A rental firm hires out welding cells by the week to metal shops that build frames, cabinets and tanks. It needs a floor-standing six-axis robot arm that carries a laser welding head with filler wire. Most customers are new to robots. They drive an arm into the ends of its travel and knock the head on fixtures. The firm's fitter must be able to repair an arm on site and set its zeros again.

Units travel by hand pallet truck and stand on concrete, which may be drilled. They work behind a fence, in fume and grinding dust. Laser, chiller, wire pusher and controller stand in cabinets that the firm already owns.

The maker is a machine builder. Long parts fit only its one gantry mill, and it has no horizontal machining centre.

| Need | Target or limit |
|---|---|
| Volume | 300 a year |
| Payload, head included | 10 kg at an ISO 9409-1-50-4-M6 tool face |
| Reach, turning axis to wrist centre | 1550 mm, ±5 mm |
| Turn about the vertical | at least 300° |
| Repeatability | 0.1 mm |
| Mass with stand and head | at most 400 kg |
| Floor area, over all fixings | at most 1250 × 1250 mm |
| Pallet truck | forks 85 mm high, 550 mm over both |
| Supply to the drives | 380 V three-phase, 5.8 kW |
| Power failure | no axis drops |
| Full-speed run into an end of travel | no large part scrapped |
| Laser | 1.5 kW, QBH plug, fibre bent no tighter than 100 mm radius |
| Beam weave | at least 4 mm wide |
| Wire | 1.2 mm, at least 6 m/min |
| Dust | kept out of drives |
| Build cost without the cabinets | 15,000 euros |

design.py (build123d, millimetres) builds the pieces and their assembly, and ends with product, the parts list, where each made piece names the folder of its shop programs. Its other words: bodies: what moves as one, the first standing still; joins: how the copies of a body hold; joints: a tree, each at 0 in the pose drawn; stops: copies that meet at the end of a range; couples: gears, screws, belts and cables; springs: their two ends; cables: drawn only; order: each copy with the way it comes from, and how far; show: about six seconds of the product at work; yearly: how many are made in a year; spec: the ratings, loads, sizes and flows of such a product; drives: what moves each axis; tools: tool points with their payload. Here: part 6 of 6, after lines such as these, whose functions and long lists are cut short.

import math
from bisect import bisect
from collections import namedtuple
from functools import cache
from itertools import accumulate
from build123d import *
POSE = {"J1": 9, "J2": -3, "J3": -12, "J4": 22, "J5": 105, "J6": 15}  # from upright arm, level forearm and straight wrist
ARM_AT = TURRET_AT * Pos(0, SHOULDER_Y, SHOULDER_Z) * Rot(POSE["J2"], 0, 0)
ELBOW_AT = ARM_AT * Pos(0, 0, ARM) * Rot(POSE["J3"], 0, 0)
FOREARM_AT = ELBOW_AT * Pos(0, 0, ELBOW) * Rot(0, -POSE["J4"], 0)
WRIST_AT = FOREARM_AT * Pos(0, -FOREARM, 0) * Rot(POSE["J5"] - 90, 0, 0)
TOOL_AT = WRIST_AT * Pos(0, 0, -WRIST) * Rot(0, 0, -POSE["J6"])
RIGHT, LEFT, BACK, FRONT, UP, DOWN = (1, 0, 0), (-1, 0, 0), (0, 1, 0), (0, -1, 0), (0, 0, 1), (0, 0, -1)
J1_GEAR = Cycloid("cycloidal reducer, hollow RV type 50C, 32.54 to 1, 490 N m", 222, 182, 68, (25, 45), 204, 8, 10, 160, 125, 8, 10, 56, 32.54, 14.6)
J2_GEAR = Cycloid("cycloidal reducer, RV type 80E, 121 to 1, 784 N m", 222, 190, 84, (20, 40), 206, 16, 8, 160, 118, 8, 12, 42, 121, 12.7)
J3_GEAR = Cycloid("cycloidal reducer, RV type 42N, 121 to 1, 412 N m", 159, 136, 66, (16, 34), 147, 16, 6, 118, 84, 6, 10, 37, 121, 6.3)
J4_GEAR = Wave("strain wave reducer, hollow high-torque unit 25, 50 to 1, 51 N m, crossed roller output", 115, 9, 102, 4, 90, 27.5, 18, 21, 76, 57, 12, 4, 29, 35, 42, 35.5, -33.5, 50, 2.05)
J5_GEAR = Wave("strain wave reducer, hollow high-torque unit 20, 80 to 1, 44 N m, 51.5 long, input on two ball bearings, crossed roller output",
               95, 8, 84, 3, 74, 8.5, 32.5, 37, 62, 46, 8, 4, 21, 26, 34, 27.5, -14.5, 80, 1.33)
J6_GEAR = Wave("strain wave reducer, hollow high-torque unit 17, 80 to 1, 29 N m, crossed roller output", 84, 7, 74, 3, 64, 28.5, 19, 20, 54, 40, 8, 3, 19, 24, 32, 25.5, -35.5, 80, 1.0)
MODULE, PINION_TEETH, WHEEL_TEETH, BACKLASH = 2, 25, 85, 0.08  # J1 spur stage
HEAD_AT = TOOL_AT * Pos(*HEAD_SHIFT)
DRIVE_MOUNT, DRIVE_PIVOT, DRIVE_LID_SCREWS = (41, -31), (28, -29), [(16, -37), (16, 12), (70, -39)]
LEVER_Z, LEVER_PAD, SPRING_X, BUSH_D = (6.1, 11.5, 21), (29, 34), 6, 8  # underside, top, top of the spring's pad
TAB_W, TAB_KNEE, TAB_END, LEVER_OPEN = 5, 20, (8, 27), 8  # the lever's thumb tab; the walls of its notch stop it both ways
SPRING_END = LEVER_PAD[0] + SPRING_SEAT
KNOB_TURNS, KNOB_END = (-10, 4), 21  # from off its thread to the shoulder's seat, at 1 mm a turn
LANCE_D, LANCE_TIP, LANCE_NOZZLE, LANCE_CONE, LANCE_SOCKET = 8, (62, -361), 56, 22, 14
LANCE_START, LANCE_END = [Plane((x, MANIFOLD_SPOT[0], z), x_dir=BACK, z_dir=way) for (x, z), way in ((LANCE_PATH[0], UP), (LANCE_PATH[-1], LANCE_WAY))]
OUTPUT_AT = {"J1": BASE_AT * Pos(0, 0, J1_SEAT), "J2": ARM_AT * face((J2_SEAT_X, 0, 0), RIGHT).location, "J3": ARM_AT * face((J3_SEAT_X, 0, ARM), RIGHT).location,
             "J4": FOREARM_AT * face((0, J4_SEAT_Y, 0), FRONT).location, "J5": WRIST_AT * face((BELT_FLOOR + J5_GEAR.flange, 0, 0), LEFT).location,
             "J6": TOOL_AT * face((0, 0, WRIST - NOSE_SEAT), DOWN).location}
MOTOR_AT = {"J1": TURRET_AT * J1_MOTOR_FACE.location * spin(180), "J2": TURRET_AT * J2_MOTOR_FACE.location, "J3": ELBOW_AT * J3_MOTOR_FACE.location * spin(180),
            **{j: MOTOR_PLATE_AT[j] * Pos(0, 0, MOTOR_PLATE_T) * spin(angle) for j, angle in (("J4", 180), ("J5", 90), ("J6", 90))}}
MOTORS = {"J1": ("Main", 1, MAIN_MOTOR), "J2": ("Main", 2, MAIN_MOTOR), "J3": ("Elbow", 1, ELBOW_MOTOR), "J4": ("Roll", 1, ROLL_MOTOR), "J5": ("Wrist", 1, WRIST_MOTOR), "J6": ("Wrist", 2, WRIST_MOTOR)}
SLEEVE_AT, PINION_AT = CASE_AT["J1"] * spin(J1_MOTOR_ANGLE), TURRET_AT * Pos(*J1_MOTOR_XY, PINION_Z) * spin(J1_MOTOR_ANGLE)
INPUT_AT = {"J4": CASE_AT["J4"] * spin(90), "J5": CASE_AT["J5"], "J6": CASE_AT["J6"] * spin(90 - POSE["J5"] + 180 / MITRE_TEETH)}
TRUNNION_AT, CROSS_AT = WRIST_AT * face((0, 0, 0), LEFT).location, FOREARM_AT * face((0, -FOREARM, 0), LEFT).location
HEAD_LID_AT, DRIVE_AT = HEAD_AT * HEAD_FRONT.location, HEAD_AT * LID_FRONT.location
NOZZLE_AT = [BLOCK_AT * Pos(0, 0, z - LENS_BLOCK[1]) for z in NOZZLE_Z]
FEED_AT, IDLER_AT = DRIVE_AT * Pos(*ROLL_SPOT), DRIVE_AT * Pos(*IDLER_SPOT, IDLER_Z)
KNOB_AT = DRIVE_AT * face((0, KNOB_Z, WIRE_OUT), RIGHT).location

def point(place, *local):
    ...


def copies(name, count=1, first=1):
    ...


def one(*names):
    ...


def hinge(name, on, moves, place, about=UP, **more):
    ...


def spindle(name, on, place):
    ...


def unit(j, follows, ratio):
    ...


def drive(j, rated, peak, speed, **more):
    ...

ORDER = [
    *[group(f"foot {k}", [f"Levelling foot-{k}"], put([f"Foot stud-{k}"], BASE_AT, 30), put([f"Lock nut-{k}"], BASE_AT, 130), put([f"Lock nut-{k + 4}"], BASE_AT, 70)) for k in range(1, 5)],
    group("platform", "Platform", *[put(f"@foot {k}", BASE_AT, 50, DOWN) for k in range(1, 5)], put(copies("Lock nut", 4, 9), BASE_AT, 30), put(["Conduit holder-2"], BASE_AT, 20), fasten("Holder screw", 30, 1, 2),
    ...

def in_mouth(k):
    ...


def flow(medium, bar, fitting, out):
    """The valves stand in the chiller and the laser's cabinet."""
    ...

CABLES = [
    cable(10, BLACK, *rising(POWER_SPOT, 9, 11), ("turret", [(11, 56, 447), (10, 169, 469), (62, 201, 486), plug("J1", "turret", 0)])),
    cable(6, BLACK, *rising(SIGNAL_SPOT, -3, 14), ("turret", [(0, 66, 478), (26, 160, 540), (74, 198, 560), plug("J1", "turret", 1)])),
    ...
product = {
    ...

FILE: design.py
    "joints": [hinge("J1", "base", "turret", OUTPUT_AT["J1"]), hinge("J2", "turret", "lower arm", ARM_AT, RIGHT), hinge("J3", "lower arm", "elbow", ELBOW_AT, RIGHT),
               hinge("J4", "elbow", "forearm", FOREARM_AT, FRONT), hinge("J5", "forearm", "wrist", WRIST_AT, RIGHT),
               hinge("J6", "wrist", "tool", TOOL_AT, DOWN, after={"J5": -POSE["J5"]}),  # the head passes the forearm once the wrist is straight
               spindle("J1 input", "turret", SLEEVE_AT), spindle("J4 input", "elbow", INPUT_AT["J4"]), spindle("J5 input", "forearm", INPUT_AT["J5"]), spindle("J6 input", "wrist", INPUT_AT["J6"]),
               spindle("cross shaft", "wrist", CROSS_AT), *[spindle(f"{j} rotor", on, MOTOR_AT[j]) for j, on in zip(MOTORS, ("turret", "turret", "elbow", "elbow", "forearm", "forearm"))],
               spindle("feed", "tool", FEED_AT), hinge("lever", "tool", "lever", DRIVE_AT * Pos(*DRIVE_PIVOT), range=[0, LEVER_OPEN]), spindle("idler", "lever", IDLER_AT),
               hinge("knob", "tool", "knob", KNOB_AT, type="screw", pitch=1, range=[360 * turns for turns in KNOB_TURNS], comes_out=True, holds_by=one("Pressure spring", "Pressure knob"))],
    "stops": [{"joint": "lever", "at": 0, "between": one("Idler outer ring", "Feed roll")},
              {"joint": "lever", "at": LEVER_OPEN, "between": one("Pressure lever", "Drive housing")},
              {"joint": "knob", "at": 360 * KNOB_TURNS[1], "between": one("Pressure knob", "Drive housing")}],
    "springs": [{"copy": "Pressure spring-1", "from": ["knob", point(KNOB_AT, 0, 0, SPRING_X)], "to": ["lever", point(KNOB_AT, 0, 0, SPRING_END)]}],
    "couples": [unit("J1", "J1 input", J1_GEAR.ratio), unit("J2", "J2 rotor", J2_GEAR.ratio), unit("J3", "J3 rotor", -J3_GEAR.ratio),
                unit("J4", "J4 input", -J4_GEAR.ratio), unit("J5", "J5 input", J5_GEAR.ratio), unit("J6", "J6 input", -J6_GEAR.ratio),
                {"follows": "J1 rotor", "drive": "J1 input", "ratio": -WHEEL_TEETH / PINION_TEETH, "between": one("Pinion", "Centre gear")},
                {"follows": "cross shaft", "drive": "J6 input", "ratio": -1, "between": copies("Mitre gear", 2)},
                {"follows": "J4 rotor", "drive": "J4 input", "between": ["Pulley-1", "J4 pulley-1"], "belt": "J4 belt-1"},
                {"follows": "J5 rotor", "drive": "J5 input", "between": ["Pulley-2", "J5 pulley-1"], "belt": "J5 belt-1"},
                {"follows": "J6 rotor", "drive": "cross shaft", "between": ["Pulley-3", "Pulley-4"], "belt": "J6 belt-1"},
                {"follows": "idler", "drive": "feed", "between": one("Idler outer ring", "Feed roll"), "friction": True}],  # the wire between them turns the idler
    "drives": [drive("J1", 490, 1225, 165), drive("J2", 780, 1960, 150), drive("J3", 305, 915, 200), drive("J4", 51, 98, 340), drive("J5", 44, 96, 270), drive("J6", 29, 56, 430, **{"with": "J5"}),
               {"joint": "feed", "by": one("Feed motor", "Feed motor shaft"), "rated": 0.9, "peak": 2, "speed": 660}],
    "tools": [{"on": "Tool flange-1", "at": point(TOOL_AT), "payload_kg": 10}],
    # Electrics. The controller, laser and chiller stand in cabinets of their own.
    # 380 V three-phase, 6 kVA, feeds six servo drives there, whose total draw the controller caps at 5.8 kW. They reach the rectangular power socket with earth and the 24 V 5 A brake rail;
    #   the two-channel stop circuit opens their contactors and drops all brakes. The cabinet has the breaker, and each drive its own trip.
    # The socket's 40 A poles take the phases of J1 to J4, and its 10 A poles those of J5 and J6 and the brakes (six feeds, four returns).
    # Earth goes from that socket to a stud of its own on the connector plate, to the base, by a lead beside the harness to the lower arm,
    #   and with a core of each power lead to its motor's frame, which bonds turret, elbow and forearm.
    # J1 and J2: 2 kW, 11 A (33 A peak), a 10 mm power and brake lead each. J3: 1 kW, 5.5 A (16.5); J4: 400 W, 2.8 A (8.4); J5 and J6: 200 W, 1.6 A (4.8);
    #   these four share the 13 mm harness, which parts into their leads behind the elbow's gland.
    # 5 V 1 A from the drives, on the round socket (Base socket-1), feeds six absolute encoders: a 6 mm lead each for J1 and J2, the 10 mm harness and 5 mm leads for the rest.
    # Power and encoder leads share no connector. Each ends in its motor's plug; the plugs are drawn in one by one from the base, and grommets, clamps and gland open round the leads.
    # 3.6 V from the battery board keeps the encoders' turn counts; its red lead goes to the round socket. Two supercapacitors give 35 minutes to change the cell with the power off.
    # The conduit brings fibre, water and gas, and the head cable: +-15 V 3.1 A peak on three poles a rail to the head board, which feeds the galvanometers' driver
    #   (0.5 A an axis, 1.5 A peak) on two poles a rail, makes 5 V for the display and takes start and program from the D-sub socket.
    # The board closes the laser's interlock only while the driver reports ready and the thermistor at the window is cool. The fibre's plug has an interlock loop of its own.
    # The feed motor takes 24 V 0.7 A from the push feeder's drive on a lead of its own.
    # The conduit is clamped on the bracket's stay, twice on the lower arm and on the turret, and is held on the platform. Its loops keep a radius of 110 over all of J1 and J2.
    # It slides in the post's holder against its spring, from a loop behind the elbow. No pull reaches the fibre's plug.
    # With this head fitted, the controller's tool zone keeps its plug off the forearm, and J4 and J6 together within one turn of the conduit.
    "cables": CABLES,
    "order": ORDER,
    "show": [{"move": {"J1": -85, "J2": 28, "J3": 22, "J4": -22, "J5": -50, "J6": -15}, "seconds": 1.5},
             {"move": {"J1": -55, "J2": 36, "J3": 10, "J5": -46, "J6": 15, "feed": 1080}, "light": True, "seconds": 2, "steady": True},
             {"move": {"J1": 82, "J2": 20, "J3": 18, "J4": 25, "J5": -40, "J6": -45}, "seconds": 1.8},
             {"move": {"J1": 0, "J2": 0, "J3": 0, "J4": 0, "J5": 0, "J6": 0}, "seconds": 1.2}],
    "spec": {"grams": 332000, "volts": 380, "watts": 5800, "mates": [["Tool flange-1", "PCD 50"]],
             "flows": [flow("water", 4, 4, in_mouth(5)), flow("water", 4, 0, in_mouth(1)),  # in series, 1.5 l a minute: first the fibre's plug, then the head
                       flow("argon", 2, 2, point(HEAD_AT * LANCE_END.location, 0, 0, LANCE_NOZZLE - 2)), flow("argon", 2, 3, point(NOZZLE_AT[3], 0, 0, 2))]}}
